## Background
A national postal operator is tendering for low mobile robots that drive under a pallet on its stand, lift it and carry it through parcel warehouses. Staff with hand trucks do this today and block the narrow lanes. Other public warehouses may call off from the same contract, 1,500 robots a year in all. The maker builds handling equipment. It has machining, sheet-metal, welding and assembly shops, and suppliers for castings, forgings, extrusions, mouldings, gears, rubber, electronics, heat treatment and coating.

## Goals
- Carry 600 kg with its centre of gravity up to 1.1 m above the ground.
- Raise the pallet at least 30 mm off its stand within 5 s.
- Keep the pallet's heading while the robot turns, and turn the pallet a quarter turn within 4 s.
- Travel loaded at 1.2 m/s, gather speed at 0.6 m/s² and stop within 0.6 m on the level. Backing at 0.1 m/s is enough.
- Work 7.5 hours on a charge, loaded on half the trips and at rest a third of the time. Recharge unattended at a 48 V dock within 2 hours.

## Constraints
- Pallets are 1,000 × 1,200 mm on three lengthwise runners, each 145 mm wide, with 710 mm between the outer two. The pockets are 100 mm high and open below.
- Stands leave 860 mm clear width and hold the runners' undersides 280 mm above the ground.
- Position codes lie on the floor and under the middle of each pallet.
- Lanes are 1.4 m wide. Unladen, the robot turns on the spot within 1.2 m.
- Floors have 5 mm steps and 5% ramps, are dusty, and are washed.
- Unladen mass is at most 210 kg, for mezzanine floors.
- ISO 3691-4 applies, with a stop control at each end.
- The operator's own fitters change the battery with hand tools, without power and with the pallet supports in place.

## Design

## Under a pallet deck at 380 mm

The stand sets the height. The runners' undersides are at 280 mm and the pockets are 100 mm high, so the pallet's deck starts at 380. I build to 360 lowered and give the lift 60 mm of stroke. The first 20 mm close the gap and the other 40 carry the pallet clear.

A flat plate cannot reach the deck past the runners, so two raised beams go into the pockets. They measure 680 mm over both, which leaves 15 mm a side in the 710, and the 320 mm between them clears the middle runner. With their pads they stand 105 mm above the plate, so the runners hang 5 mm above it. Nothing on the plate may stand proud there.

A pallet that turned with the robot would sweep 1,560 mm, too much for a 1.4 m lane, so it must turn independently of the body. Two steered drive units could also hold its heading. But each needs a steering bearing above its wheel, and over a 200 mm wheel only about 25 mm is left under the deck. I choose two fixed drive wheels on the middle axis, castors at the ends and a turntable on the lift.

## Keeping the tyres loaded

I reckon with a robot of 187 kg, so 787 kg loaded. Stopping from 1.2 m/s at 1.5 m/s² takes 1.2²/(2 × 1.5) = 0.48 m and 787 × 1.5 = 1,180 N at the tyres. At a friction of 0.55 they must carry 2,150 N. Springs alone cannot supply that, because the empty robot weighs only 1,830 N and would be lifted. The payload itself has to press the wheels down.

Each side therefore has a rocker with the drive wheel 200 mm ahead of its pivot and a castor 160 mm behind. A cross rocker at the front carries two more castors. The chassis rests on three pins, and the tyres get 160/360 of what the side pins carry. For the empty robot, a spring also presses each rocker's tail down with 16 N/mm × 19 mm = 300 N. At the foot or crest of a 5% ramp a rocker turns 360 × 0.05/560, or 1.8°, so I allow 2° up and 2.5° down. A polyurethane buffer under the tail catches the body if it rears.

The rockers are 20 mm S355 plate, laser-cut and then bored. They turn on 25 mm pins in PTFE-lined bushes.

Each wheel has a 750 W servo on its axle and a 20:1 hub reducer. That gives 2.4 × 20 × 0.92 = 44 Nm, or 880 N for the pair. Gathering speed takes 787 × 0.6 plus about 154 N of rolling drag, 626 N. A 5% ramp takes 540 N. At 3,000 rpm the 200 mm tyre runs at 1.57 m/s. The 5 mm step is harder. The two front castors carry about 2,600 N and need 0.575 of that as push, 1,500 N. The drives' peak of 120 Nm a wheel gives 2,400 N, so grip decides.

## Raising the load round two cameras

One camera reads the floor and another the pallet, both on the centre axis, so the lift must leave the middle free. The moving mass is about 666 kg, or 6.5 kN. A scissor whose arms start at 12° would need 6.5/tan 12°, about 31 kN of push. Three ball screws round the cameras need only the 6.5 kN itself.

One toothed belt links the screws, so they cannot drift apart. With 5 mm lead the load asks 6,530 × 0.005/(2π × 0.9) = 5.8 Nm at the drive pulley. A servo of the wheels' type behind a 10:1 reducer gives 24 Nm at its rating, before losses, and I limit it to what the belt bears. At 20 mm/s the stroke takes 3 s.

In a hard stop the load leans forward with 600 × 1.5 × 0.9 = 810 Nm. If the guides took none of it, each front screw would see 3.7 kN and the rear one would be pulled up by 0.9 kN. So every screw stands in a back-to-back pair of angular-contact bearings, which hold both ways. Three 25 mm ground posts take side load and carry the end stops.

The carrier that joins nuts, guides and turntable has bosses at several heights. I have it sand-cast in ductile iron with 2° draft, then milled.

The turntable is a bought slewing ring with 120 outer teeth. A 400 W servo drives it through 50:1 and a 20-tooth pinion, 300:1 in all, which gives 60°/s at 3,000 rpm. A full pallet has 600 × (1.2² + 1.0²)/12 = 122 kg·m², so 150 Nm brings it to speed in 0.85 s. The upper camera rides on the carrier and does not turn, so no slip ring is needed.

## Plate, chassis and shells

The top plate is 12 mm aluminium and weighs 20 kg. The same plate in steel would weigh 57 kg and take the robot past 210 kg.

The chassis is laser-cut steel, mostly 6 mm S355, located by tabs and MIG-welded. Welding pulls the floor out of flat, so the six seats of screws and posts are faced and bored afterwards in one set-up.

At 1,500 robots a year, moulds are justified for the covers. Side covers, deck covers, arch trims and gear guards each fit both ends or sides, so one mould makes 3,000 of each. Covers are ABS, and the fascias round the electrics are PC-ABS V0. The bumpers are hollow EPDM over contact strips.

## Wiring and the way to the battery

The 48 V, 36 Ah pack feeds a 50 A breaker, two contactors in series and the drive unit on 10 mm² wire. A distribution board feeds everything else through its own fuse. Looms run along the side ribs, with free loops to rockers and carrier.

Assembly starts with the welded chassis, then rockers and drives, screws, posts and slack belt. The carrier is lowered onto the post feet, each screw is turned until its nut seats, and only then is the belt drawn tight. Turntable, electrics, deck, plate and beams follow.

The battery then slides in from the rear like a drawer, and the end covers close the body after it. For service the charging funnel, the rear cover and the hood over the distribution board come off, four M6 screws free the socket plate and battery, and the pack is unplugged and slides out. Plate and beams stay on.

## Against the brief

**Met by calculation:**
- Lift: 40 mm clear, in 3 s, where 30 mm in 5 s are asked.
- Quarter turn: 90/60 + 0.85 = 2.4 s, within the 4 s.
- Heading: the turntable turns endlessly, so the robot can spin under the pallet at up to 60°/s, and a 1.4 m lane need only clear the pallet's 1,200 mm.
- Fit: the robot is 770 mm wide over its plate in the 860, and 360 mm high over its beams under 380.
- Turning unladen: the beams' corners sweep 1,088 mm of the 1,200 allowed.
- Loaded speed on dry and level floors, acceleration, and backing at 0.1 m/s.
- Battery change from the rear, without power.
- Mass: I budgeted 165 kg, but the parts add up to about 187. That is still under 210, and is to be weighed.

**To be tested:**
- Carrying 600 kg at 1.1 m, and the 0.48 m stop. Strength and fatigue of plate, rockers and welds, and tipping sideways, have to be worked out first. The 0.6 m leaves 0.12 m for scanner, safety controller and drives to respond, 0.1 s at 1.2 m/s, which their data must bear out. I estimate grip to 1.7 m/s² on a dry floor. A washed floor gives less, and a 5% downgrade takes about 0.5 m/s² of it, so the controller holds the robot to 0.8 m/s on ramps and on floors that its map marks as wet. It then brakes at 0.9 m/s² and stops in 0.8²/(2 × 0.9) = 0.36 m and 0.8/0.9 = 0.89 s, before the safety controller cuts the torque after 1 s. On the downgrade that takes grip for about 1.4.
- The 5 mm step and the ramps, for grip. Grip for 1.7 m/s² is 787 × 1.7 = 1,340 N, short of the step's 1,500 N. So when one stops the robot, its program backs it off 100 mm. That can swing the castors round on their 20 mm trail and bring their wheels 40 mm nearer the step. In the 60 mm left it gathers √(2 × 0.6 × 0.06) = 0.27 m/s, and takes the step with 787 × 0.27²/2 = 29 J for 2,600 × 0.005 = 13 J of lift.
- The 7.5 hours, which allow 48 × 36/7.5 = 230 W on average. What drives, brakes and controls draw over the brief's duty is still to be added up.
- Recharging: 36 Ah at 24 A is 1.5 hours before the current tapers.
- The 5 mm between runners and plate, since pads, plate and pallet all give under load.
- Reading the codes on the floor and under the pallet.
- Dust and washing.

**Missed:**
- Loaded speed on ramps and wet floors, where the robot is held to 0.8 m/s instead of 1.2. This stays open: either the rocker pivots move nearer the drive wheels, to load their tyres more, or the buyer allows 0.8 m/s there.
- ISO 3691-4. Each end has a stop button and a contact edge, but at the sides and the rear nothing detects a person before beams or pallet reach them. The last two points below say what that takes.

**Weak spots I accept:**
- The bumpers are only 15 mm deep, so at speed the scanner must do the stopping.
- The beams do not fit pallets 800 mm wide.

**Weak spots I do not accept:**
- There is no scanner at the rear, hence the slow backing. But a pallet reaches (1,200 − 940)/2 = 130 mm past the contact edge there, and meets a person first.
- The plate stands 60 mm outside the body on each side, and part-way through a turn the beams' corners reach 219 mm out, where no bumper covers them. Before release, two safety scanners on opposite corners must replace the front one, and stop wheels and turntable before beams or pallet reach anyone. Their room has to be worked out, and the moulds of side covers and front fascia change. The model still has the single front scanner and the present side covers and front fascia.

design.py (build123d, millimetres) builds the pieces and their assembly, and ends with product, the parts list, where each made piece names the folder of its shop programs. Its other words: bodies: what moves as one, the first standing still; joins: how the copies of a body hold; joints: a tree, each at 0 in the pose drawn; stops: copies that meet at the end of a range; couples: gears, screws, belts and cables; rolls: how it runs on the floor; springs: their two ends; order: each copy with the way it comes from, and how far; show: about six seconds of the product at work; along: threaded on before the wire is fixed; slings: cloth or cord fast to two bodies; bends: pressed aside as the other moves; carries: the load of its use; yearly: how many are made in a year; spec: the ratings, loads, sizes and flows of such a product; drives: what moves each axis; tools: tool points with their payload; unit: two parts of one bought reducer or screw; harnesses: wires and cables with their ends, holds and runs, cut to length. Part 1 of 5:

FILE: design.py
"""Under-ride pallet-lifting robot: two drive wheels on rockers, a three-screw lift and a turntable with a pallet adapter."""
import functools
import math

from build123d import *


# Body: x across, y along with the charging end at -y, the origin on the floor between the wheels
WIDTH, LENGTH = 650, 910
BOW_R, CORNER_R = 700, 60
CLEARANCE = 30
BAND_Z, FASCIA_Z, SEAM_Z, DECK_Z = 80, 117, 206, 228
LEAN, SHOULDER_R = 2, 36
WALL, FASCIA_WALL, SEAM, GLUE_GAP = 3, 2.5, 0.3, 0.12
ROOT_R, FASCIA_ROOT_R, EDGE_BREAK = 1.5, 1.2, 0.5  # inside corners of the mouldings, and the chamfer on cut edges
SHUT_LEAN = 3  # of the edges along which a mould's halves shut on each other
SKIRT_T, SKIRT_HOLE_D, SKIRT_HOLE_Z = 2, 20, 60
FRONT_SKIRT_HOLES = (213, 299)
REAR_SKIRT_HOLES = (250, 170)  # the one next to the wheel
ARCH_R, TRIM_R, TRIM_DEPTH, TRIM_NOTCH = 110, 143, 55, 70
TRIM_BRIDGE = 39
FLARE_R, FLARE_Z, PANEL_END, PANEL_DEPTH = 228, 55, 322, 2
FASCIA_HALF, FASCIA_SPREAD, FASCIA_LIP, FASCIA_SUNK = 283, 2, 11, 5
FASCIA_PANEL, PANEL_BEVEL = (536, 72), (7, 3)  # the floor of the sunk panel, and the width of its bevelled edge
BEVEL_WALL = 3.5  # behind that edge
FACE_Z = 163  # middle of the funnel, display and stop buttons
FUNNEL_Y, FUNNEL_RIM, FUNNEL_MOUTH, FUNNEL_TAPER = -461, (166, 92), (144, 76), 3
FUNNEL_SCREWS = [(x, FACE_Z + z) for x in (-52, 52) for z in (-18, 18)]
FUNNEL_GATE_X, GATE_RELIEF = 32, 10  # the stump of the funnel's sprue lies in a hole of the socket plate, whichever way round that is fitted
SOCKET_NOSE = (30, 44)
DISPLAY_X, DISPLAY_VIEW, DISPLAY_BEZEL = -149, (95, 56), (122, 74)
STOP_X, STOP_Y, STOP_POCKET, STOP_HOLE = -243, -383, (54, 68), 22.3
BUTTON_AT, BUTTON_HOLE = [(x - STOP_X, FACE_Z + z) for x, z in ((-13.5, 15), (13.5, 15), (6, -15))], 19.2  # power, reset and brake release
SCAN_Z, SCAN_SLOT, SCAN_HEAD_ROOM = 181, (380, 24), 57
LIGHT_X, LIGHT_Z, LIGHT_SIZE = 140, 140, (110, 10)
BUMPER_Z, BUMPER_H, BUMPER_OUT, BUMPER_HALF = 45, 32, 15, 327
BUMPER_WALL, BUMPER_FOOT, BUMPER_RIB = 2, 6, 2.5
EDGE_STRIP, EDGE_LEAD_ANGLE, EDGE_LEAD_HOLE = (4.5, 15, 319), 23, 10  # depth, height and half length of the contact strip
DECK_HOLE_R, WELL_ROOT_R = 222, 0.8
COVER_POST_X, ROD_D = 299, 12
COVER_POSTS = [(sx * COVER_POST_X, -y) for sx in (-1, 1) for y in (160, 335)]  # of one deck cover
COVER_TOP, COVER_SCREW_Y, COVER_SCREW_Z, COVER_LUG = SEAM_Z - SEAM, 164, 140, (17, 10)  # one screw a side holds a side cover, which draws out from under the deck
TRIM_FOOT, TRIM_FOOT_L, TRIM_SCREWS = 4, 34, [(302, y) for y in (-128, 128)]
WHEEL_R, WHEEL_W, WHEEL_X = 100, 48, 296

# Plate and pallet adapter
PLATE_Z, PLATE_T, PLATE_W, PLATE_BOW_R, PLATE_HOLE = 243, 12, 770, 600, 150
PLATE_L = LENGTH - 10  # its ends lie behind the skirts, so a bumper is pressed flat before they touch
BEAM_X, BEAM_W, BEAM_L, BEAM_FOOT_L, BEAM_H, BEAM_T = 250, 180, 850, 640, 101, 3  # 680 over both, for the 710 between the runners of an ISO 6780 pallet 1000 wide
BEAM_BOLT_X, BEAM_BOLT_Y, BEAM_RIB, BEAM_BEND_R = 50, 330, 50, 6
PAD, PAD_R, PAD_Y = (160, 290, 4), 12, 160


def corners(x, y, at=(0, 0)):
    return [(at[0] + a * x, at[1] + b * y) for a in (-1, 1) for b in (-1, 1)]


def circle_of(d, angles, at=(0, 0)):
    return [(at[0] + d / 2 * math.cos(math.radians(a)), at[1] + d / 2 * math.sin(math.radians(a))) for a in angles]


def both(x, y):
    return [(-x, y), (x, y)]


PITCH = {3: 0.5, 4: 0.7, 5: 0.8, 6: 1.0, 8: 1.25, 10: 1.5}
SQUARE, DIAGONAL = range(0, 360, 90), range(45, 360, 90)
BEAM_BOLTS = [p for side in (-1, 1) for p in corners(BEAM_BOLT_X, BEAM_BOLT_Y, (side * BEAM_X, 0))]
BEAM_LINE = [(side * (BEAM_W - BEAM_T) / 2, z) for side in (-1, 1) for z in (0, BEAM_H - BEAM_T / 2)[::-side]]
BEAM_WALL_LINE = [(BEAM_FOOT_L / 2 - 7.5, BEAM_H - BEAM_T), (BEAM_FOOT_L / 2 - 7.5, BEAM_T / 2), (BEAM_BOLT_Y + 16, BEAM_T / 2)]

# Welded chassis
FLOOR_T, RIB_T, FLOOR_RIB_T, RIB_X, KEEL_X = 6, 6, 12, 233, 46
FLOOR_Z = CLEARANCE + FLOOR_T
SEAT_DEPTH, SEAT_PLAY = 1, 2  # the seats of the lift are faced and bored after welding
SEAT_Z = FLOOR_Z - SEAT_DEPTH
RIB_IN, RIB_OUT = RIB_X - RIB_T / 2, RIB_X + RIB_T / 2
REAR_WALL_Y, MIDDLE_WALL_Y, FLOOR_RIB_Y, FRONT_WALL_Y = -323, -168, 145, 335
RIB_TOP, RIB_FRONT, RIB_LOW, RIB_NOSE, RIB_END = 202, 160, 100, 144, -304
FRONT_WALL_TOP, KEEL_TOP, FLOOR_RIB_TOP, MIDDLE_WALL_END = 172, 96, 92, 76
REAR_WALL_HALF, REAR_WINDOW, REAR_WINDOW_Z = 116, (148, 54, 8), 71  # width, height and corner radius
RIB_PORT, RIB_PORT_AT, GUARD_RUBBER = 25, (-250, 58), (1.5, 2)  # the main cable's hole; wall and lip of the rubber that lines hole and window
RAIL_X, RAIL_END, RAIL_HOOK = 112, -150, 20
UNDER_BELT, OVER_CASTOR, WALL_LEG = 68, 124, 104
TAB, TAB_PLAY = (30, 4), 0.2
RIB_TABS, KEEL_TABS, END_WALL_TABS, WALL_TABS = (-250, 200), (-65, 25), (-45, 45), (-185, 185)
TIE_SLOT, TIE_BAR = (12, 8), 8
RIB_TIES = [(-110, RIB_TOP), (-85, RIB_TOP), (20, RIB_TOP), (50, RIB_TOP), (140, RIB_FRONT), (165, RIB_FRONT)]
MIDDLE_WALL_TIE, FRONT_WALL_TIES = -150, (-70, 70)
SKIRT_END = 147
STAY_T, STAY_FOOT, STAY_ANGLE, TOMMY_D, TOMMY_DOWN = 6, 32, 8, 4, 20
WHEEL_GAP = (RIB_OUT + 6, 100)  # the floor is open outside this x, within this y
CASTOR_HOLE, CASTOR_MOUTH, CAMERA_HOLE = 134, 60, 63

# Rockers and castors. The cross rocker leads, so all wheels stay down in a stop; the side rockers trail.
# A spring on each one's tail presses its tyre down, also at the foot of a 5% ramp; only below that a buffer catches and damps the body if it rears.
# With 600 kg 1.1 m up the body stays level to 1330 Nm, and the buffers hold it off the limit blocks to 1600 Nm.
ROCK, DROOP = 2, 2.5  # a drive wheel drops further than it rises, so that a worn tyre still reaches the floor
PIVOT_Y, ARM_X, ARM_T, ARM_BOSS_R = -200, 258, 20, 78
ARM_CLAMP_HOLE = (-55, 8)  # from the pivot; the arm is screwed down here while it is bored
BLOCK_Y, SPRING_Y, TAIL_R, TAIL_HOLE, ARM_END, ROCKER_TOP = 104, 142, 9, 15, -376, 136
SPRING_WIRE, SPRING_D, SPRING_COILS, SPRING_FREE, SPRING_L = 3.2, 21, 12, 91, 72  # 16 N/mm, 300 N on a level floor
BUFFER, SPRING_SEAT, SPRING_RODS = (13.5, 32, 42), WHEEL_R + TAIL_R, both(ARM_X, SPRING_Y)  # section to ISO 10069; 310 N/mm after 13 mm of free travel
CASTOR_X, CASTOR_Y = 175, 360
CROSS_Z, CROSS_HALF, CROSS_BLOCK_X = 94, 212, 110  # all three pivots lie above the skirt, in reach of a reamer
PIN_D, PIN_L, PIN_GROOVE = 25, 64, (19, 4.2)
HUB_D, HUB_L, HUB_COLLAR, HUB_PRESS = 40, 40, 48, 0.08
BUSH_D, PIVOT_BUSH = 28, (35, 1.5, 16.5)  # flange, its thickness, length
LUG_REACH = HUB_L / 2 + 2 + RIB_T / 2  # from a rocker's middle to that of its lugs
KEEPER_T, KEEPER_SCREWS = 4, both(13, 23)
CASTOR_H, CASTOR_D, CASTOR_W, CASTOR_TRAIL, CASTOR_BOLTS = 100, 75, 56, 20, corners(38, 28)
CASTOR_PAD, PAD_SCREWS, ROCKER_PAD_T = (100, 80, 10), both(22, 0), 12
CROSS_PAD_SCREWS = [(side * CASTOR_X + x, 0) for side in (-1, 1) for x, _ in PAD_SCREWS]
BLOCK, BLOCK_SCREWS = (36, 16, 30), both(9, 0)
TAIL_REACH, CROSS_REACH = BLOCK_Y - PIVOT_Y + BLOCK[0] / 2, CROSS_BLOCK_X + BLOCK[0] / 2
DROOP_GAP, TAIL_GAP, CROSS_GAP = [round(reach * math.tan(math.radians(angle)), 1) for reach, angle in ((TAIL_REACH, DROOP), (TAIL_REACH, ROCK), (CROSS_REACH, ROCK))]
SIDE_BLOCKS = [(BLOCK_Y, WHEEL_R + s * (TAIL_R + gap + BLOCK[1] / 2)) for s, gap in ((-1, DROOP_GAP), (1, TAIL_GAP))]
CROSS_BLOCKS = both(CROSS_BLOCK_X, ROCKER_TOP + CROSS_GAP + BLOCK[1] / 2)

# Servo motors of frame 80 and 60: square, pilot, bolt circle, screw, shaft, shaft length, body length
LARGE_SERVO, SMALL_SERVO = (80, 70, 90, 6, 19, 35, 150), (60, 50, 70, 5, 14, 30, 125)
LEAD_PITCH, LEAD_RISE, LEAD_BACK = 14, 9, 32
WHEEL_RATIO, LIFT_RATIO, TURN_RATIO = 20, 10, 50

# Hub reducer and wheel, along the axle from the arm's outer face
SPIGOT_D, SPIGOT_L, REDUCER_FLANGE = 110, 22, 144  # the motor passes the spigot's seat, so both come out together through the wheel arch
REDUCER_BOLTS = circle_of(128, (0, 45, 135, 180, 225, 315))
DRUM_D, DRUM_FLANGE, RIM_BOLTS = 124, 18, circle_of(144, range(0, 360, 45))
RIM_D, RIM_WEB, RIM_RECESS = 184, 12, 168
RIM_GROOVE_D, RIM_GROOVES = 180, [(9, 15), (33, 39)]  # they key the tyre against side load
RIM_START = WHEEL_X - WHEEL_W / 2 - ARM_X - ARM_T / 2

# Lift, heights above the floor
STROKE, OVERRUN, SCREW_D, SCREW_LEAD, JOURNAL_D = 60, 1, 25, 5, 17
SCREWS = [(0, -120), (130, 95), (-130, 95)]
POSTS = [(0, 100), (125, -85), (-125, -85)]
IDLERS = [(66, 62), (-66, 62)]
LIFT_Y = 280
THRUST_BEARING, THRUST_Z = (17, 40, 12), 40  # 7203 B-2RS, a pair back to back
SHIM_D, SHIM_T = 39, 0.3  # under the outer rings, chosen so that they stand up to 0.05 proud of the housing and the cap clamps them
HOUSING_D, HOUSING_SPIGOT, HOUSING_BORE, HOUSING_SCREWS = 76, 46, 34, circle_of(58, DIAGONAL)
PULLEY_Z = THRUST_Z + 2 * THRUST_BEARING[2]
PULLEY_L, PULLEY_HUB, PULLEY_TEETH, BELT_PITCH, BELT_W, BELT_LAND = 33, 24, 38, 5, 20, 0.57
KEY_Z = PULLEY_Z + PULLEY_HUB / 2 + 1
PULLEY_R, BELT_Z = PULLEY_TEETH * BELT_PITCH / (2 * math.pi), PULLEY_Z + 10
BELT_BACK, IDLER_D, IDLER_BEARING = 1.2, 64, (12, 28, 8)  # the idlers run on the belt's back, so they are larger than the pulleys; bearings 6001
NUT_Z, NUT_FLANGE, NUT_CIRCLE = 145, 10, 51  # the nut's flange lies under the carrier here
NUT_SCREWS = circle_of(NUT_CIRCLE, SQUARE)  # four of its six holes: the load presses the flange on
NUT_PINS, NUT_PIN, NUT_PIN_HOLE, NUT_D = circle_of(NUT_CIRCLE, (45, 225)), (10, 12, 19), (10.5, 14), 40  # in the other two; a pin's diameter, height and stud
NUT_RING_T, FLAG_REACH, FLAG_GAP = 10, 52, 2
NUT_RING_Z = NUT_Z - NUT_FLANGE - NUT_RING_T
POST_D, POST_STUB, FOOT_D, FOOT_SPIGOT, FOOT_SCREWS = 25, (20, 40), 62, 30, circle_of(48, DIAGONAL)
GUIDE_Z, GUIDE_L, STOP_WASHER_T = 100, 40, 6
POST_TOP = GUIDE_Z + GUIDE_L + STROKE + OVERRUN
CARRIER_Z, CARRIER_T, CARRIER_HOLE, CARRIER_TAPS, CAST_DRAFT = 213, 16, 128, 11, 2
LIFT_BRACKET_T, LIFT_BRACKET_Z, LIFT_BRACKET_W, LIFT_BRACKET_HALF = 4, 112, 90, 92
LIFT_BRACKET_SCREWS, LIFT_REDUCER_SCREWS = corners(112, 18), circle_of(100, DIAGONAL)
DRAW_X, DRAW_Z, DRAW_LUG_Y = 72, 86, LIFT_Y + 26  # two screws through the front bulkhead draw the belt to 250 N a span
LIFT_REDUCER_H = 92
LIFT_ELBOW, TURN_ELBOW = (65, 50), (50, 67)  # the motor's face and axis from a reducer's output axis and face
KEY = (5, 18)

# Turntable
MODULE, RING_TEETH, PINION_TEETH, BACKLASH = 2.5, 120, 20, 0.15
PINION_Y = MODULE * (RING_TEETH + PINION_TEETH) / 2
RING_BORE, RACE_D, RING_H = 200, 248, 25
INNER_BOLTS, OUTER_BOLTS = circle_of(220, range(15, 360, 30)), circle_of(274, range(15, 360, 30))
DOWEL_D, DOWEL_SEAT, INNER_DOWELS, OUTER_DOWELS = 6, 5.98, both(110, 0), both(137, 0)
DOWEL_IN, DOWEL_FIT, DOWEL_SLOT, DOWEL_SLOT_DEPTH = 8, DOWEL_D + 0.05, 8, 10  # the dowels are pressed into the rings; carrier and plate each take one in a hole and one in a slot
PINION_Z, PINION_W, PINION_BORE, PINION_KEY = 216.5, 20, 20, (6, 18)
PINION_KEY_AT, PINION_KEYWAYS = both(PINION_BORE / 2 - 0.5, 0), PINION_BORE + 2 * 2.8  # two keys to DIN 6885, form B
TURN_FACE_Z, TURN_SCREWS = 195, circle_of(70, DIAGONAL)
HOME_AT = circle_of(274, [120])[0]
BELLOWS_D, BELLOWS_T, BELLOWS_FOLDS, BELLOWS_CUFF = (456, 496), 0.5, 3, 7
GUARD_D, GUARD_H, GUARD_T, GUARD_SCREWS = 432, 26, 2.5, corners(108, 125)

# Electrics
BATTERY, BATTERY_Y, BATTERY_Z = (450, 146, 90), -243, 114  # a drawer: it slides out to the rear, over the castors and under the deck
BATTERY_TOE, BATTERY_NOTCH, BATTERY_SCREWS = (260, 8, 8), (84, 24), both(90, FACE_Z)
SOCKET_PLATE_Y, SOCKET_PLATE_SCREWS = REAR_WALL_Y - RIB_T, both(98, 102)
BATTERY_PLUG = (-222, 168)  # y and z; it stands in a window of the left rib
BREAKER, BREAKER_Y, BREAKER_SCREWS = (52, 36, 44), -REAR_SKIRT_HOLES[0], both(21, 0)  # its rocker lies in a hole of the left skirt
DRIVE_UNIT, DRIVE_AT, DRIVE_SCREWS = (68, 130, 104), (280, 247), corners(18, 71)
CONTROLLER, CONTROLLER_AT, CONTROLLER_SCREWS = (50, 130, 92), (-269, 247), corners(14, 71)
SAFETY_UNIT, SAFETY_AT, SAFETY_SCREWS = (62, 60, 90), (-180, 188), both(37, 0)
CONTACTORS, CONTACTOR_SCREWS, CONTACTOR_L, CONTACTOR_STUD = both(40, -210), both(26, 0), 46, 11  # on the floor under the battery
CONTACTOR_STUDS = both(CONTACTOR_STUD, 0)
SOCKET_SCREWS = corners(24, 22)
POWER_BOARD, POWER_BOARD_AT, POWER_BOARD_HOLES = (154, 84), (0, -374), [(x, y) for y in (37, -37) for x in (0, -72, 72)]
POWER_BOARD_SCREWS, HOOD_POSTS = POWER_BOARD_HOLES[:4], POWER_BOARD_HOLES[4:]
PANEL_BOARD, PANEL_BOARD_AT, PANEL_BOARD_HOLES = (100, 88), (-171, 276), corners(45, 39)
BOARD_T, STANDOFF_H = 1.6, 10
HOOD_T, HOOD_POST_H, HOOD_VENTS = 2.5, 50, range(-60, 61, 15)
HOOD = (172, 96, STANDOFF_H + BOARD_T + HOOD_POST_H + HOOD_T)  # from the rear bulkhead
HOOD_AT = (0, REAR_WALL_Y - RIB_T / 2)
SHELF_Z, SHELF_T, SHELF_W, SHELF_SCREWS = 124, 3, 96, both(25, 88)
CAMERA_Z, CAMERA_SCREWS, CAMERA_FEET = 116, [(14, 30), (-14, -30)], corners(16, 61)
CAMERA_HOLES, CAMERA_FLANGE, CAMERA_L, CAMERA_POST_H = corners(*CAMERA_SCREWS[0]), 3, 44, 40
GLASS_T, LENS_GAP, LENS_SEAL = 3, 2, (16, 24, 3)  # each lens is sealed to its window, so that no light of the lamp comes back into it from the glass
WELL_D, WELL_WALL = 75, 5
LID_D, LID_HOLE, LID_SCREWS = 160, 50, circle_of(146, (30, 150, 270))
SCANNER_Y, SCANNER_Z, SCANNER_SCREWS, SCANNER_FEET = 408, 122, both(36, -6), both(24, 441)
LIMIT_T, LIMIT_SCREWS = 10, both(7, 0)
LIMIT_X, LIMIT_ZS = SCREWS[2][0] - FLAG_REACH - FLAG_GAP - LIMIT_T, (NUT_RING_Z, NUT_RING_Z + NUT_RING_T + STROKE)  # the flag half covers each at its end of the stroke
LIMIT_FEET = [(LIMIT_X - 20, SCREWS[2][1] + y) for y in (-12, 12)]
SPEAKER_AT, SPEAKER_SCREWS, SPEAKER_HOLE = (-185, 254), corners(21, 21), 8
BRACKET_T = 3
WELL_H = CAMERA_Z - BRACKET_T - CAMERA_L - LENS_GAP - GLASS_T - FLOOR_Z


def hat(half, height, foot, thick):
    """Mid-line of a hat bracket that stands on z = 0."""
    right = [(half, height - thick / 2), (half, thick / 2), (foot, thick / 2)]
    return [(-x, z) for x, z in right[::-1]] + right


LIFT_BRACKET_LINE = hat(LIFT_BRACKET_HALF, LIFT_BRACKET_Z - FLOOR_Z, 127, LIFT_BRACKET_T)
CAMERA_BRACKET_LINE = hat(45, CAMERA_Z - FLOOR_Z, 68.5, BRACKET_T)
SCANNER_BRACKET_LINE = [(-30, SCANNER_Z - FLOOR_Z - 1.5), (16, SCANNER_Z - FLOOR_Z - 1.5), (16, 1.5), (41, 1.5)]
LIMIT_BRACKET_LINE = [(-30, 1.5), (-1.5, 1.5), (-1.5, LIMIT_ZS[1] - FLOOR_Z + 12)]
SHELF_LINE = [(-1.5, -44), (-1.5, -1.5), (116, -1.5)]


def shifted(points, at):
    return [(x + at[0], y + at[1]) for x, y in points]


SHELF_POSTS = shifted(PANEL_BOARD_HOLES, (PANEL_BOARD_AT[0] + RIB_OUT, 0))
HOOD_SCREWS = shifted(HOOD_POSTS, (0, POWER_BOARD_AT[1] - HOOD_AT[1]))
ALL_COVER_POSTS = COVER_POSTS + [(-x, -y) for x, y in COVER_POSTS]
ALL_TRIM_SCREWS = TRIM_SCREWS + [(-x, -y) for x, y in TRIM_SCREWS]
FLOOR_OPENINGS = {CAMERA_HOLE: [(0, 0)], HOUSING_SPIGOT: SCREWS, FOOT_SPIGOT: POSTS, SPEAKER_HOLE: [SPEAKER_AT, *circle_of(28, range(0, 360, 60), SPEAKER_AT)]}
FLOOR_THREADS = {
    3: shifted(POWER_BOARD_HOLES, POWER_BOARD_AT) + shifted(SPEAKER_SCREWS, SPEAKER_AT),
    4: shifted(CONTROLLER_SCREWS, CONTROLLER_AT) + shifted(SAFETY_SCREWS, SAFETY_AT) + shifted(DRIVE_SCREWS, DRIVE_AT) + [p for at in CONTACTORS for p in shifted(CONTACTOR_SCREWS, at)],
    5: ALL_TRIM_SCREWS + CAMERA_FEET + SCANNER_FEET + LIMIT_FEET,
    6: shifted(LIFT_BRACKET_SCREWS, (0, LIFT_Y)) + SPRING_RODS + ALL_COVER_POSTS,
}
SEAT_THREADS = {6: [p for at in SCREWS for p in shifted(HOUSING_SCREWS, at)] + [p for at in POSTS for p in shifted(FOOT_SCREWS, at)] + IDLERS}
RIB_THREADS = {
    5: shifted(SHELF_SCREWS, (PANEL_BOARD_AT[1], 0)),
    6: [(PIVOT_Y + y, WHEEL_R - z) for y, z in KEEPER_SCREWS] + [p for at in SIDE_BLOCKS for p in shifted(BLOCK_SCREWS, at)],
}
REAR_WALL_THREADS = {6: SOCKET_PLATE_SCREWS}
SOCKET_PLATE_THREADS = {4: FUNNEL_SCREWS + shifted(SOCKET_SCREWS, (0, FACE_Z))}
FRONT_WALL_THREADS = {6: [(x, CROSS_Z - z) for x, z in KEEPER_SCREWS] + [p for at in CROSS_BLOCKS for p in shifted(BLOCK_SCREWS, at)]}

LOW = (Align.CENTER, Align.CENTER, Align.MIN)
HIGH = (Align.CENTER, Align.CENTER, Align.MAX)
BOW_Y = BOW_R - LENGTH / 2  # centre of the charging end's bow
BOW_ANGLE = math.asin((WIDTH / 2 - CORNER_R) / (BOW_R - CORNER_R))
CORNER_Y = BOW_Y - (BOW_R - CORNER_R) * math.cos(BOW_ANGLE)
DISPLAY_TURN = math.asin(DISPLAY_X / (BOW_R - 5))
DISPLAY_PLANE = Plane((DISPLAY_X, BOW_Y - (BOW_R - 5) * math.cos(DISPLAY_TURN), FACE_Z),
                      x_dir=(math.cos(DISPLAY_TURN), math.sin(DISPLAY_TURN), 0), z_dir=(math.sin(DISPLAY_TURN), -math.cos(DISPLAY_TURN), 0))
LEAN_SLOPE = math.tan(math.radians(LEAN))
COVER_SCREW_X = WIDTH / 2 - (COVER_SCREW_Z - BAND_Z) * LEAN_SLOPE
COVER_SCREWS = [Plane((side * COVER_SCREW_X, -COVER_SCREW_Y, COVER_SCREW_Z), z_dir=(side, 0, LEAN_SLOPE)) for side in (-1, 1)]  # on the cover's leaning sides
COVER_LUG_THREAD = Plane((COVER_SCREW_X - WIDTH / 2, COVER_SCREW_Z, 0), z_dir=(1, LEAN_SLOPE, 0)).offset(-WALL)


# ---------------------------------------------------------------- shared features

def rods(points, d, z0, z1, plane=Plane.XY):
    """Cylinders at the points of a plane, from z0 to z1 along its normal: holes, pins and bosses."""
    return [plane * Pos(u, v, min(z0, z1)) * Solid.make_cylinder(d / 2, abs(z1 - z0)) for u, v in points]


def blind_threads(points, d, z, depth, plane=Plane.XY):
    """Blind tapped holes from the face at z, with the core hole running on beyond the thread; depth is signed."""
    core = d - PITCH[d]
    return rods(points, d, z, z + depth, plane) + rods(points, core, z + depth, z + depth + math.copysign(2 * PITCH[d], depth), plane)


def turned(*outline):
    """A body of revolution about z from (diameter, z) corners."""
    with BuildPart() as body:
        with BuildSketch(Plane.XZ) as section:
            Polygon(*[(d / 2, z) for d, z in outline], align=None)
        revolve(section.sketch, Axis.Z)
    return body.part


def slab(size, radius, z0, z1, at=(0, 0), plane=Plane.XY, taper=0):
    """A rounded rectangle drawn from z0 to z1 along a plane's normal, narrowing by the taper."""
    with BuildPart() as body:
        with BuildSketch(plane.offset(z0)):
            with Locations(at):
                RectangleRounded(*size, radius) if radius else Rectangle(*size)
        extrude(amount=z1 - z0)
        if taper:
            draft(body.faces().filter_by(plane, reverse=True), plane.offset(z0), taper if z1 > z0 else -taper)
    return body.part


def round_ended(shape, toward, radius):
    """The shape with the edges of its end face rounded: the floor of a moulded pocket."""
    with BuildPart() as body:
        add(shape)
        end = Axis((0, 0, 0), toward)
        fillet(body.faces().filter_by(end).sort_by(end)[-1].edges(), radius)
    return body.part


def round_rooted(room, bosses, radius):
    """The room behind a moulded wall, less the bosses that stand into it on rounded roots."""
    with BuildPart() as rest:
        add(room)
        for boss in bosses:
            add(boss, mode=Mode.SUBTRACT)
            fillet(rest.edges(Select.NEW), radius)
    return rest.part


def folded(line, thick, width, radius=None):
    """Sheet along a mid-line in XZ, centred on y = 0; its square bends have that radius inside, or one thickness."""
    radius = radius or thick
    ways = [(Vector(b) - Vector(a)).normalized() for a, b in zip(line, line[1:])]
    normals = [Vector(-w.Y, w.X) * thick / 2 for w in ways]
    shifts = [normals[0], *(a + b for a, b in zip(normals, normals[1:])), normals[-1]]
    with BuildPart() as sheet:
        with BuildSketch(Plane.XZ) as section:
            with BuildLine():
                for side in (1, -1):
                    radii = [radius if side * a.cross(b).Z > 0 else radius + thick for a, b in zip(ways, ways[1:])]
                    FilletPolyline(*[Vector(p) + s * side for p, s in zip(line, shifts)], radius=radii)
                for end in (0, -1):
                    Line(Vector(line[end]) + shifts[end], Vector(line[end]) - shifts[end])
            make_face()
        extrude(section.sketch, amount=width / 2, both=True)
    return sheet.part


# ---------------------------------------------------------------- skin

@functools.cache
def plan(inset):
    """The body seen from above: straight sides, bowed ends, round corners."""
    with BuildSketch() as outline:
        Rectangle(WIDTH - 2 * inset, 2 * LENGTH)
        for end in (1, -1):
            with Locations((0, end * BOW_Y)):
                Circle(BOW_R - inset, mode=Mode.INTERSECT)
        fillet(outline.vertices(), CORNER_R - inset)
    return outline.sketch


@functools.cache
def hull(inset):
    """The body above the skirt, from which covers, fascias and arch trims are cut."""
    with BuildPart() as body:
        extrude(Pos(0, 0, BAND_Z) * plan(inset), amount=DECK_Z - BAND_Z - inset)
        draft(body.faces().filter_by(Plane.XY, reverse=True), Plane.XY.offset(BAND_Z), LEAN)
        fillet(body.edges().group_by(Axis.Z)[-1], SHOULDER_R - inset)
    return body.part


@functools.cache
def arch(radius, lean=LEAN):
    """The room of a wheel arch, right across the body: round above the axle, opening slightly below it."""
    with BuildPart() as room:
        with BuildSketch(Plane.YZ) as outline:
            with BuildLine():
                top = CenterArc((0, WHEEL_R), radius, lean, 180 - 2 * lean)
                Polyline(top @ 1, top @ 1 + (top % 1) * WHEEL_R, top @ 0 - (top % 0) * WHEEL_R, top @ 0)
            make_face()
        extrude(outline.sketch, amount=WIDTH, both=True)
    return room.part


@functools.cache
def flanks(inset):
    """The hull with its side panels sunk between the corners and the flares round the wheels."""
    side = Plane((WIDTH / 2 - inset, 0, BAND_Z), x_dir=(0, 1, 0), z_dir=(math.cos(math.radians(LEAN)), 0, math.sin(math.radians(LEAN))))
    bevel = 3 * PANEL_DEPTH
    with BuildPart() as panel:
        with BuildSketch(Plane.XZ) as section:
            Polygon((0, -PANEL_DEPTH), (0, PANEL_DEPTH), (-PANEL_END - bevel, PANEL_DEPTH), (-PANEL_END + bevel, -PANEL_DEPTH), align=None)
        extrude(section.sketch, amount=DECK_Z, both=True)
        with Locations((0, FLARE_Z - BAND_Z)):
            Cone(FLARE_R + 2 * bevel, FLARE_R - 2 * bevel, 4 * PANEL_DEPTH, mode=Mode.SUBTRACT)
    sunk = side * max(panel.part.solids(), key=lambda s: s.volume)
    return hull(inset) - [sunk, sunk.mirror(Plane.YZ)]


def make_side_cover(drilled=True):
    with BuildPart() as cover:
        add(flanks(0))
        add(round_ended(flanks(WALL).split(Plane.XY.offset(COVER_TOP - WALL), Keep.BOTTOM), (0, 0, 1), ROOT_R), mode=Mode.SUBTRACT)
        add(flanks(WALL) & slab((2 * (COVER_POST_X + SEAM) + ROD_D, LENGTH), 0, COVER_TOP - 2 * WALL, SEAM_Z), mode=Mode.SUBTRACT)  # leaves a flange that slides along the posts
        add(slab((2 * WIDTH, LENGTH), 0, 0, COVER_TOP, at=(0, -LENGTH / 2)), mode=Mode.INTERSECT)
        add(arch(TRIM_R + SEAM, SHUT_LEAN), mode=Mode.SUBTRACT)
        extrude(Plane.XZ.offset(300) * fascia_outline(SEAM), amount=200, mode=Mode.SUBTRACT)
        if drilled:
            add([hole for plane in COVER_SCREWS for hole in rods([(0, 0)], 6, 1, -2 * WALL, plane)], mode=Mode.SUBTRACT)
    return cover.part


@functools.cache
def fascia_outline(grow):
    """The fascia seen from its end; its sides open upward."""
    half, low, spread = FASCIA_HALF + grow, FASCIA_Z - grow, FASCIA_SPREAD
    with BuildSketch() as outline:
        Polygon((spread - half, low), (half - spread, low), (half, DECK_Z), (-half, DECK_Z), align=None)
        fillet(outline.vertices().group_by(Axis.Y)[0], 4 + grow)
    return outline.sketch


@functools.cache
def sunk_panel(grow=0):
    """The fascia's recess, bevelled all round; grown by the wall, it gives the bevels behind."""
    floor = BOW_R - FASCIA_SUNK - (FACE_Z - BAND_Z) * math.tan(math.radians(LEAN))
    end, flare = math.degrees(math.asin(FASCIA_PANEL[0] / 2 / floor)), math.degrees(math.atan(PANEL_BEVEL[0] / FASCIA_SUNK))
    with BuildPart() as recess:
        with BuildSketch(Pos(floor, BOW_Y, FACE_Z) * Rot(0, -LEAN, 0) * Location(Plane.XZ)) as section:
            half, deep = FASCIA_PANEL[1] / 2 + grow * math.hypot(1, PANEL_BEVEL[1] / FASCIA_SUNK), -2 * grow / FASCIA_SUNK
            Polygon(*[(k * FASCIA_SUNK, s * (half + k * PANEL_BEVEL[1])) for k, s in ((deep, -1), (2, -1), (2, 1), (deep, 1))], align=None)
        revolve(section.sketch, Axis((0, BOW_Y, 0), (0, 0, -1)), 120)
        for s in (-1, 1):
            wall = Plane(Location(on_bow(s * end, FACE_Z)) * Pos(0, 0, floor - BOW_R) * Rot(0, s * (90 + flare), 0))
            split(bisect_by=wall.offset(grow), keep=Keep.BOTTOM)
    return recess.part


def scanner_pocket(grow):
    """The scanner looks out of this pocket, which shuts the slot off from the inside."""
    pocket = slab([s + 2 * grow for s in SCAN_SLOT], 8 + grow, 460, SCANNER_Y + 4 - grow, at=(0, SCAN_Z), plane=Plane.XZ, taper=1)
    return round_ended(pocket, (0, 1, 0), FASCIA_ROOT_R + grow)


def button_pocket(x, grow):
    pocket = slab([s + 2 * grow for s in STOP_POCKET], math.ceil(4 + grow), -STOP_Y - grow, 440, at=(x, FACE_Z), plane=Plane.XZ, taper=-3)
    return round_ended(pocket, (0, 1, 0), FASCIA_ROOT_R + grow)


def display_pad(inset):
    """The flat bezel that stands in the fascia's sunk panel."""
    pad = slab([s - 2 * inset for s in DISPLAY_BEZEL], 6 - inset, 395, 455, at=(DISPLAY_X, FACE_Z), plane=Plane.XZ, taper=1)
    return pad.split(DISPLAY_PLANE.offset(-inset), Keep.BOTTOM)


def fascia_room(pockets, display):
    """All that lies behind a fascia."""
    bosses = [button_pocket(x, FASCIA_WALL) for x in pockets]
    with BuildPart() as room:
        add(round_rooted(hull(WALL + FASCIA_WALL), bosses, FASCIA_ROOT_R))
        add(sunk_panel(BEVEL_WALL), mode=Mode.SUBTRACT)
        add(round_rooted(hull(FASCIA_SUNK + FASCIA_WALL), bosses, FASCIA_ROOT_R))
        if display:
            add(round_ended(display_pad(FASCIA_WALL), DISPLAY_PLANE.z_dir, FASCIA_ROOT_R))
        else:
            add(scanner_pocket(FASCIA_WALL), mode=Mode.SUBTRACT)
            fillet(room.edges(Select.NEW), FASCIA_ROOT_R)
            add(rods([(0, -SCANNER_Y)], SCAN_HEAD_ROOM, FASCIA_Z, SEAM_Z))
    return room.part


def fascia_blank(pockets, display):
    """A sunk panel in a raised frame, with a lip that lies behind the side cover."""
    with BuildPart() as frame:
        extrude(Plane.XZ.offset(300) * fascia_outline(0), amount=200)
        add(hull(0), mode=Mode.INTERSECT)
    with BuildPart() as fascia:
        extrude(Plane.XZ.offset(300) * fascia_outline(FASCIA_LIP), amount=200)
        add(hull(WALL + GLUE_GAP), mode=Mode.INTERSECT)
        for side in (-1, 1):  # the lip stops under the cover's flange
            add(slab((40, LENGTH), 0, SEAM_Z - 2 * WALL, DECK_Z, at=(side * (FASCIA_HALF + 21), 0)), mode=Mode.SUBTRACT)
        add(frame.part)
        add(sunk_panel(), mode=Mode.SUBTRACT)
        add([button_pocket(x, 0) for x in pockets], mode=Mode.SUBTRACT)
        if display:
            add(display_pad(0))
        split(bisect_by=Plane((0, STOP_Y + 5, COVER_TOP)).rotated((0.55, 0, 0)), keep=Keep.BOTTOM)
        add(fascia_room(pockets, display), mode=Mode.SUBTRACT)
        add(rods([(STOP_X, FACE_Z)], STOP_HOLE, -STOP_Y - 5, -STOP_Y, Plane.XZ), mode=Mode.SUBTRACT)
    return fascia.part


def make_rear_fascia():
    with BuildPart() as fascia:
        add(fascia_blank([STOP_X], True))
        add(slab(DISPLAY_VIEW, 2, 450, 405, at=(DISPLAY_X, FACE_Z), plane=Plane.XZ, taper=1), mode=Mode.SUBTRACT)
        add(slab((FUNNEL_MOUTH[0] + 6, FUNNEL_MOUTH[1] + 26), 6, 460, 430, at=(0, FACE_Z + 10), plane=Plane.XZ, taper=1), mode=Mode.SUBTRACT)
    return fascia.part


def make_front_fascia():
    with BuildPart() as fascia:
        add(fascia_blank([STOP_X, -STOP_X], False))
        add(scanner_pocket(0), mode=Mode.SUBTRACT)
        add(rods(BUTTON_AT, BUTTON_HOLE, -STOP_Y - 5, -STOP_Y, Plane.XZ), mode=Mode.SUBTRACT)
        add(rods([(-LIGHT_X, LIGHT_Z), (LIGHT_X, LIGHT_Z)], 9, 400, 460, Plane.XZ), mode=Mode.SUBTRACT)  # sockets of the light strips
    return fascia.part


def funnel_mouth():
    mouth = slab(FUNNEL_MOUTH, 8, -FUNNEL_Y, -SOCKET_PLATE_Y + RIB_T / 2 + FASCIA_WALL, at=(0, FACE_Z), plane=Plane.XZ, taper=FUNNEL_TAPER)
    return round_ended(mouth, (0, 1, 0), FASCIA_ROOT_R)


def funnel_rim(inset):
    return slab([s - 2 * inset for s in FUNNEL_RIM], 8 - inset, 425, -FUNNEL_Y - inset, at=(0, FACE_Z), plane=Plane.XZ, taper=1)


def make_charging_funnel():
    back = -SOCKET_PLATE_Y + RIB_T / 2
    with BuildPart() as funnel:
        add(funnel_rim(0))
        fillet(funnel.edges().group_by(Axis.Y)[0], 2.5)
        add(round_ended(funnel_rim(FASCIA_WALL), (0, -1, 0), FASCIA_ROOT_R), mode=Mode.SUBTRACT)
        add(hull(-SEAM), mode=Mode.SUBTRACT)
        add(slab([s + 2 * FASCIA_WALL for s in FUNNEL_MOUTH], 10.5, -FUNNEL_Y - 1, back, at=(0, FACE_Z), plane=Plane.XZ, taper=FUNNEL_TAPER))
        fillet(funnel.edges(Select.NEW), FASCIA_ROOT_R)
        fillet(funnel.faces().sort_by(Axis.Y)[-1].edges(), FASCIA_ROOT_R + FASCIA_WALL)
        add(funnel_mouth(), mode=Mode.SUBTRACT)
        add(slab([s + 1 for s in SOCKET_NOSE], 5, back, back + 5, at=(0, FACE_Z), plane=Plane.XZ), mode=Mode.SUBTRACT)
        add(rods(FUNNEL_SCREWS, 4.5, back, back + 5, Plane.XZ), mode=Mode.SUBTRACT)
    return funnel.part


def screw_wells(grow):
    well = turned((0, SEAM_Z + WALL - grow), (12 + 2 * grow, SEAM_Z + WALL - grow), (14 + 2 * grow, DECK_Z + 2), (0, DECK_Z + 2))
    return [Pos(x, y) * round_ended(well, (0, 0, -1), max(WELL_ROOT_R, grow)) for x, y in COVER_POSTS]


def deck_opening(grow):
    return turned((0, SEAM_Z + 16), (2 * (DECK_HOLE_R + grow) - grow / 3, SEAM_Z + 16), (2 * (DECK_HOLE_R + grow) + 0.6, DECK_Z + 2), (0, DECK_Z + 2))


@functools.cache
def deck_room():
    """All that lies under the deck: its screw wells and the lip round the turntable hang into it."""
    return round_rooted(round_rooted(hull(WALL), screw_wells(WALL), WELL_ROOT_R), [deck_opening(WALL)], ROOT_R)


def make_deck_cover():
    with BuildPart() as deck:
        add(round_rooted(hull(0), [deck_opening(0)], ROOT_R + WALL))
        add(deck_room(), mode=Mode.SUBTRACT)
        add(slab((2 * WIDTH, LENGTH), 0, SEAM_Z, DECK_Z + 2, at=(0, -LENGTH / 2 - SEAM), taper=1), mode=Mode.INTERSECT)
        add(arch(ARCH_R), mode=Mode.SUBTRACT)  # the crown of the wheel arch, into which the tyre rises
        add(screw_wells(0), mode=Mode.SUBTRACT)
        add(rods(COVER_POSTS, 5.5, SEAM_Z, SEAM_Z + WALL), mode=Mode.SUBTRACT)
    return deck.part


def across(d0, x0, d1, x1):
    """A cone about the wheels' axis."""
    return Pos(0, 0, WHEEL_R) * Rot(0, 90, 0) * turned((0, x0), (d0, x0), (d1, x1), (0, x1))


def trim_side(inset):
    """The body's flat side, carried on down past the wheel."""
    return hull(inset) + slab((WIDTH - 2 * inset, 3 * TRIM_R), 0, WHEEL_R - TRIM_R, BAND_Z)


def wheel_well(grow):
    """Covers the whole tread, and keeps its spray out of the body."""
    inner = WIDTH / 2 - TRIM_DEPTH
    return across(2 * (ARCH_R + grow) - 2, inner, 2 * (ARCH_R + grow) + 0.5, WIDTH / 2 + 2)


def trim_room():
    """All that lies behind an arch trim."""
    return round_rooted(trim_side(WALL), [wheel_well(WALL)], ROOT_R)


def make_arch_trim():
    with BuildPart() as trim:
        add(trim_side(0))
        with BuildPart(mode=Mode.SUBTRACT) as room:
            add(trim_room())
            for x, y in TRIM_SCREWS:  # feet
                root = TRIM_FOOT + (WIDTH / 2 - x) * math.tan(math.radians(0.55)) - 0.02
                foot = slab((22, 2 * root), 0, WIDTH / 2, WIDTH / 2 - TRIM_FOOT_L, at=(y, FLOOR_Z), plane=Plane.YZ, taper=0.55)
                add(foot.split(Plane.XY.offset(FLOOR_Z)), mode=Mode.SUBTRACT)
                fillet(room.edges(Select.NEW).sort_by(Axis.Z)[-1], ROOT_R)
        add(arch(TRIM_R), mode=Mode.INTERSECT)
        add(slab((3 * TRIM_DEPTH, LENGTH), 0, CLEARANCE, SEAM_Z - SEAM, at=(WIDTH / 2, 0)), mode=Mode.INTERSECT)
        add(slab((TRIM_NOTCH, 10), 0, WIDTH / 2 - TRIM_DEPTH, WIDTH / 2, at=(0, SEAM_Z), plane=Plane.YZ, taper=-1), mode=Mode.SUBTRACT)  # blunt tips
        add(wheel_well(WALL) & slab((2 * TRIM_BRIDGE, 2 * ARCH_R), 0, SEAM_Z - 2 * WALL, DECK_Z, at=(WIDTH / 2 - TRIM_DEPTH, 0)))  # bridge under the deck
        add(wheel_well(0), mode=Mode.SUBTRACT)
        add(rods(TRIM_SCREWS, 5.5, FLOOR_Z, FLOOR_Z + 5), mode=Mode.SUBTRACT)
    return trim.part


def on_bow(angle, z):
    """A plane on the charging end's bow, so many degrees from its middle, that looks outward."""
    return Plane(Pos(0, BOW_Y, z) * Rot(0, 0, angle) * Pos(0, -BOW_R) * Location(Plane.XZ))


def skirt(holes, lead_side, left_screws=()):
    with BuildPart() as band:
        extrude(Pos(0, 0, CLEARANCE) * (plan(0) - plan(SKIRT_T)), amount=BAND_Z - SEAM - CLEARANCE)
        split(bisect_by=Plane.XZ.offset(SKIRT_END))
        add(rods([(-y, SKIRT_HOLE_Z) for y in holes], SKIRT_HOLE_D, -WIDTH, WIDTH, Plane.YZ) + rods(left_screws, 3.4, -WIDTH, 0, Plane.YZ), mode=Mode.SUBTRACT)
        add(rods([(0, 0)], EDGE_LEAD_HOLE, 1, -2 * SKIRT_T, on_bow(lead_side * EDGE_LEAD_ANGLE, BUMPER_Z)), mode=Mode.SUBTRACT)  # lead of the contact strip
    return band.part


def make_rear_skirt():
    return skirt(REAR_SKIRT_HOLES, -1, shifted(BREAKER_SCREWS, (BREAKER_Y, SKIRT_HOLE_Z)))


def make_front_skirt():
    return skirt(FRONT_SKIRT_HOLES, 1)


def round_the_end(section):
    """Carries a section (outward from the skirt, z) along the bow and round both corners."""
    bow = math.degrees(BOW_ANGLE)
    corner = Pos(WIDTH / 2 - CORNER_R, CORNER_Y) * Rot(0, 0, bow - 90) * Solid.revolve((Plane.XZ * Pos(CORNER_R, 0) * section).face(), 84 - bow, Axis.Z)
    middle = Pos(0, BOW_Y) * Rot(0, 0, -90 - bow) * Solid.revolve((Plane.XZ * Pos(BOW_R, 0) * section).face(), 2 * bow, Axis.Z)
    return middle + [corner, corner.mirror(Plane.YZ)]


def within(half):
    return slab((2 * half, 2 * LENGTH), 0, 0, BAND_Z)


LOBE_R = BUMPER_H / 4 + 0.5
LOBES = [(BUMPER_OUT - LOBE_R, BUMPER_Z + s * (BUMPER_H / 2 - LOBE_R)) for s in (-1, 1)]


def bumper_hollow():
    """Open toward the skirt between two feet; the rib between the lobes stands over the contact strip."""
    with BuildSketch() as section:
        with Locations(*LOBES):
            Circle(LOBE_R - BUMPER_WALL)
        with Locations((BUMPER_WALL, BUMPER_Z)):
            Rectangle(LOBES[0][0] - BUMPER_WALL, BUMPER_H - 2 * BUMPER_WALL, align=(Align.MIN, Align.CENTER))
        with Locations((0, BUMPER_Z)):
            Rectangle(2 * BUMPER_WALL, BUMPER_H - 2 * BUMPER_FOOT)
        with Locations((EDGE_STRIP[0] + 0.5, BUMPER_Z)):
            Rectangle(BUMPER_OUT, BUMPER_RIB, align=(Align.MIN, Align.CENTER), mode=Mode.SUBTRACT)
    return round_the_end(section.sketch) & within(EDGE_STRIP[2] + 3)


def make_bumper():
    """A soft shell: about 60 N press its rib on the contact strip, and the lobes then fold flat."""
    with BuildSketch() as section:
        with Locations((0, BUMPER_Z)):
            Rectangle(LOBES[0][0], BUMPER_H, align=(Align.MIN, Align.CENTER))
        with Locations(*LOBES):
            Circle(LOBE_R)
        Rectangle(2 * BUMPER_OUT, BAND_Z, align=Align.MIN, mode=Mode.INTERSECT)
        fillet(section.vertices().filter_by(lambda v: abs(v.Y - BUMPER_Z) < 0.1 and v.X > 5), 1)
    with BuildPart() as bumper:
        add(round_the_end(section.sketch))
        add(slab((2 * BUMPER_HALF, 2 * BAND_Z), 0, -CORNER_Y, 500, at=(0, BUMPER_Z), plane=Plane.XZ, taper=1), mode=Mode.INTERSECT)  # the ends run out flush
        add(bumper_hollow(), mode=Mode.SUBTRACT)
    return bumper.part


# ---------------------------------------------------------------- plate and pallet adapter

def dowel_slot(at, depth):
    """Lies along the line of two dowels, so that their distance may scatter; depth is signed, from z = 0."""
    with BuildPart() as slot:
        with BuildSketch() as outline:
            with Locations(at):
                SlotOverall(DOWEL_SLOT, DOWEL_FIT)
        extrude(outline.sketch, amount=depth)
    return slot.part

def plate_outline():
    with BuildSketch() as outline:
        Rectangle(PLATE_W, 2 * PLATE_L)
        for end in (1, -1):
            with Locations((0, end * (PLATE_BOW_R - PLATE_L / 2))):
                Circle(PLATE_BOW_R, mode=Mode.INTERSECT)
        fillet(outline.vertices(), 20)
        Circle(PLATE_HOLE / 2, mode=Mode.SUBTRACT)  # the upper camera looks through
    return outline.sketch


def make_top_plate():
    with BuildPart() as plate:
        extrude(plate_outline(), amount=PLATE_T)
        add([*rods(OUTER_DOWELS[:1], DOWEL_FIT, 0, PLATE_T), dowel_slot(OUTER_DOWELS[1], DOWEL_SLOT_DEPTH)], mode=Mode.SUBTRACT)
        levels = plate.edges().group_by(Axis.Z)
        chamfer(levels[0] + levels[-1], EDGE_BREAK)
        with Locations(*[(x, y, PLATE_T) for x, y in OUTER_BOLTS]):
            CounterSinkHole(4.5, 1.12 * 8, counter_sink_angle=90)
        add(rods(BEAM_BOLTS, 10, 0, PLATE_T), mode=Mode.SUBTRACT)
    return plate.part


def make_adapter_beam():
    foot, top = BEAM_FOOT_L / 2, BEAM_L / 2
    side = [(foot, 0), (foot, 38), (foot + 30, 64), (top - 35, 68), (top, BEAM_H - 16), (top, BEAM_H + 1)]
    with BuildPart() as beam:
        add(folded(BEAM_LINE, BEAM_T, BEAM_L, BEAM_BEND_R))
        with BuildSketch(Plane.YZ) as cheek:
            Polygon(*side, *[(-y, z) for y, z in side[::-1]], align=None)
            fillet(cheek.vertices().filter_by_position(Axis.Y, 1, BEAM_H - 20), 20)
        extrude(amount=BEAM_W, both=True, mode=Mode.INTERSECT)
        add(rods(corners(BEAM_BOLT_X, BEAM_BOLT_Y), 24, 0, BEAM_H), mode=Mode.SUBTRACT)  # way to the bolts
    return beam.part


def make_adapter_wall():
    with BuildPart() as wall:
        add(folded(BEAM_WALL_LINE, BEAM_T, BEAM_W - 2 * BEAM_T))
        fillet(wall.edges().filter_by(Axis.X).group_by(Axis.Z)[-1], BEAM_BEND_R + 2)
        add(rods([(BEAM_BOLT_Y, s * BEAM_BOLT_X) for s in (-1, 1)], 11, 0, BEAM_T), mode=Mode.SUBTRACT)
    return wall.part


def make_adapter_rib():
    """Stiffens the beam's top between its end walls."""
    return slab((2 * BEAM_WALL_LINE[0][0] - BEAM_T, BEAM_RIB), 3, -BEAM_T / 2, BEAM_T / 2)


def make_grip_pad():
    with BuildPart() as pad:
        with BuildSketch():
            RectangleRounded(PAD[0], PAD[1], PAD_R)
        extrude(amount=PAD[2])
    return pad.part


# ---------------------------------------------------------------- welded chassis

def through_threads(threads, z0, z1):
    return [hole for d, points in threads.items() for hole in rods(points, d, z0, z1)]


def make_base_plate():
    along, athwart = (RIB_T + TAB_PLAY, TAB[0] + TAB_PLAY), (TAB[0] + TAB_PLAY, RIB_T + TAB_PLAY)
    with BuildPart() as base:
        with BuildSketch():
            add(plan(SKIRT_T))
            with Locations(*both(WIDTH / 2, 0)):
                RectangleRounded(WIDTH - 2 * WHEEL_GAP[0], 2 * WHEEL_GAP[1], 10, mode=Mode.SUBTRACT)
                Rectangle(2 * WALL + 1, 2 * SKIRT_END, mode=Mode.SUBTRACT)  # the arch trims hang here
            for x, y in corners(CASTOR_X, CASTOR_Y):
                with Locations(Location((x, y, 0), math.degrees(math.atan2(y + math.copysign(BOW_Y, y), x)))):
                    Circle(CASTOR_HOLE / 2, mode=Mode.SUBTRACT)
                    Rectangle(CASTOR_HOLE, CASTOR_MOUTH, align=(Align.MIN, Align.CENTER), mode=Mode.SUBTRACT)
            with Locations(*[p for y in RIB_TABS for p in both(RIB_X, y)], *[p for y in KEEL_TABS for p in both(KEEL_X, y)], *both(ARM_X + LUG_REACH, PIVOT_Y)):
                Rectangle(*along, mode=Mode.SUBTRACT)
            with Locations(*[(x, y) for x in END_WALL_TABS for y in (REAR_WALL_Y, FRONT_WALL_Y)], *[(x, MIDDLE_WALL_Y) for x in WALL_TABS], (0, CASTOR_Y + LUG_REACH)):
                Rectangle(*athwart, mode=Mode.SUBTRACT)
            with Locations(*[(x, FLOOR_RIB_Y) for x in WALL_TABS]):
                Rectangle(athwart[0], FLOOR_RIB_T + TAB_PLAY, mode=Mode.SUBTRACT)
        extrude(amount=-FLOOR_T)
        chamfer([edge for face in base.faces().filter_by(Plane.XY) for edge in face.outer_wire().edges()], EDGE_BREAK)
        add(rods(SCREWS, HOUSING_D + SEAT_PLAY, 0, -SEAT_DEPTH) + rods(POSTS, FOOT_D + SEAT_PLAY, 0, -SEAT_DEPTH), mode=Mode.SUBTRACT)
        add([hole for d, points in FLOOR_OPENINGS.items() for hole in rods(points, d, 0, -FLOOR_T)], mode=Mode.SUBTRACT)
        chamfer(base.edges(Select.LAST).group_by(Axis.Z)[0], EDGE_BREAK)
        add(through_threads(FLOOR_THREADS, 0, -FLOOR_T) + through_threads(SEAT_THREADS, 0, -FLOOR_T), mode=Mode.SUBTRACT)
    return base.part


def upright(outline, tabs, threads=None, ties=(), windows=(), pins=(), thick=RIB_T):
    """A plate that stands on the base by its tabs, drawn flat with the height above the floor as y."""
    with BuildPart() as plate:
        with BuildSketch() as blank:
            Polygon(*outline, align=None)
            inner = [v for v in blank.vertices() if v.Y > FLOOR_Z + 1 and min(x for x, _ in outline) < v.X < max(x for x, _ in outline)]
            if inner:
                fillet(inner, 10)
            with Locations(*[(x, FLOOR_Z) for x in tabs]):
                Rectangle(TAB[0], 2 * TAB[1])
            for x, top in ties:
                with Locations((x, top - TIE_BAR - TIE_SLOT[1] / 2)):
                    SlotOverall(*TIE_SLOT, mode=Mode.SUBTRACT)
            for x, z, w, h, r in windows:
                with Locations((x, z)):
                    RectangleRounded(w, h, r, mode=Mode.SUBTRACT)
        extrude(amount=thick / 2, both=True)
        holes = through_threads(threads or {}, -thick, thick) + rods(pins, PIN_D, -thick, thick)
        if holes:
            add(holes, mode=Mode.SUBTRACT)
    return plate.part


def symmetric(right):
    return right + [(-x, z) for x, z in right[::-1]]


def make_side_rib():
    """Its nose reaches over the castor; the lift motor slides off over its low stretch."""
    front = FRONT_WALL_Y + 1.5 * RIB_T
    nose = [(front - 40, FLOOR_Z), (front - 26, 78), (front, 86), (front, RIB_NOSE), (front - 19, RIB_NOSE), (front - 19, RIB_LOW)]
    back = [(226, RIB_LOW), (200, RIB_FRONT), (125, RIB_FRONT), (90, RIB_TOP), (RIB_END + 44, RIB_TOP), (RIB_END, OVER_CASTOR), (RIB_END, FLOOR_Z)]
    windows = [(0, WHEEL_R + 2, 146, 110, 24), (*BATTERY_PLUG, 26, 46, 6)]
    return upright(nose + back, RIB_TABS, {**RIB_THREADS, RIB_PORT: [RIB_PORT_AT]}, RIB_TIES, windows, [(PIVOT_Y, WHEEL_R)])


def make_rear_bulkhead():
    """The battery slides over it; the rails lie on its shoulders."""
    with BuildPart() as wall:
        add(upright(symmetric([(REAR_WALL_HALF, FLOOR_Z), (REAR_WALL_HALF, BATTERY_Z)]), END_WALL_TABS, REAR_WALL_THREADS, windows=[(0, REAR_WINDOW_Z, *REAR_WINDOW)]))
        for at in both(RAIL_X + RIB_T / 2, BATTERY_Z):
            add(slab((2 * (RIB_T + TAB_PLAY), 2 * (BATTERY_Z - KEEL_TOP)), 0, -RIB_T, RIB_T, at=at), mode=Mode.SUBTRACT)
    return wall.part


def make_battery_rail():
    """Lies across both bulkheads; its hook holds the battery's toe down."""
    rear, face, toe = REAR_WALL_Y - RIB_T / 2, BATTERY_Y + BATTERY[1] / 2 + 1, BATTERY_Z + BATTERY_TOE[2] + SEAM
    hook = [(face, BATTERY_Z + RAIL_HOOK), (face, toe + 2), (face + 4, toe), (face + BATTERY_TOE[1], toe), (face + BATTERY_TOE[1], BATTERY_Z)]
    with BuildPart() as rail:
        with BuildSketch() as outline:
            Polygon((rear, BATTERY_Z), (rear, KEEL_TOP), (RAIL_END, KEEL_TOP), (RAIL_END, BATTERY_Z + RAIL_HOOK), *hook, align=None)
            fillet(outline.vertices().group_by(Axis.X)[-1], 5)
        extrude(amount=RIB_T / 2, both=True)
    return rail.part
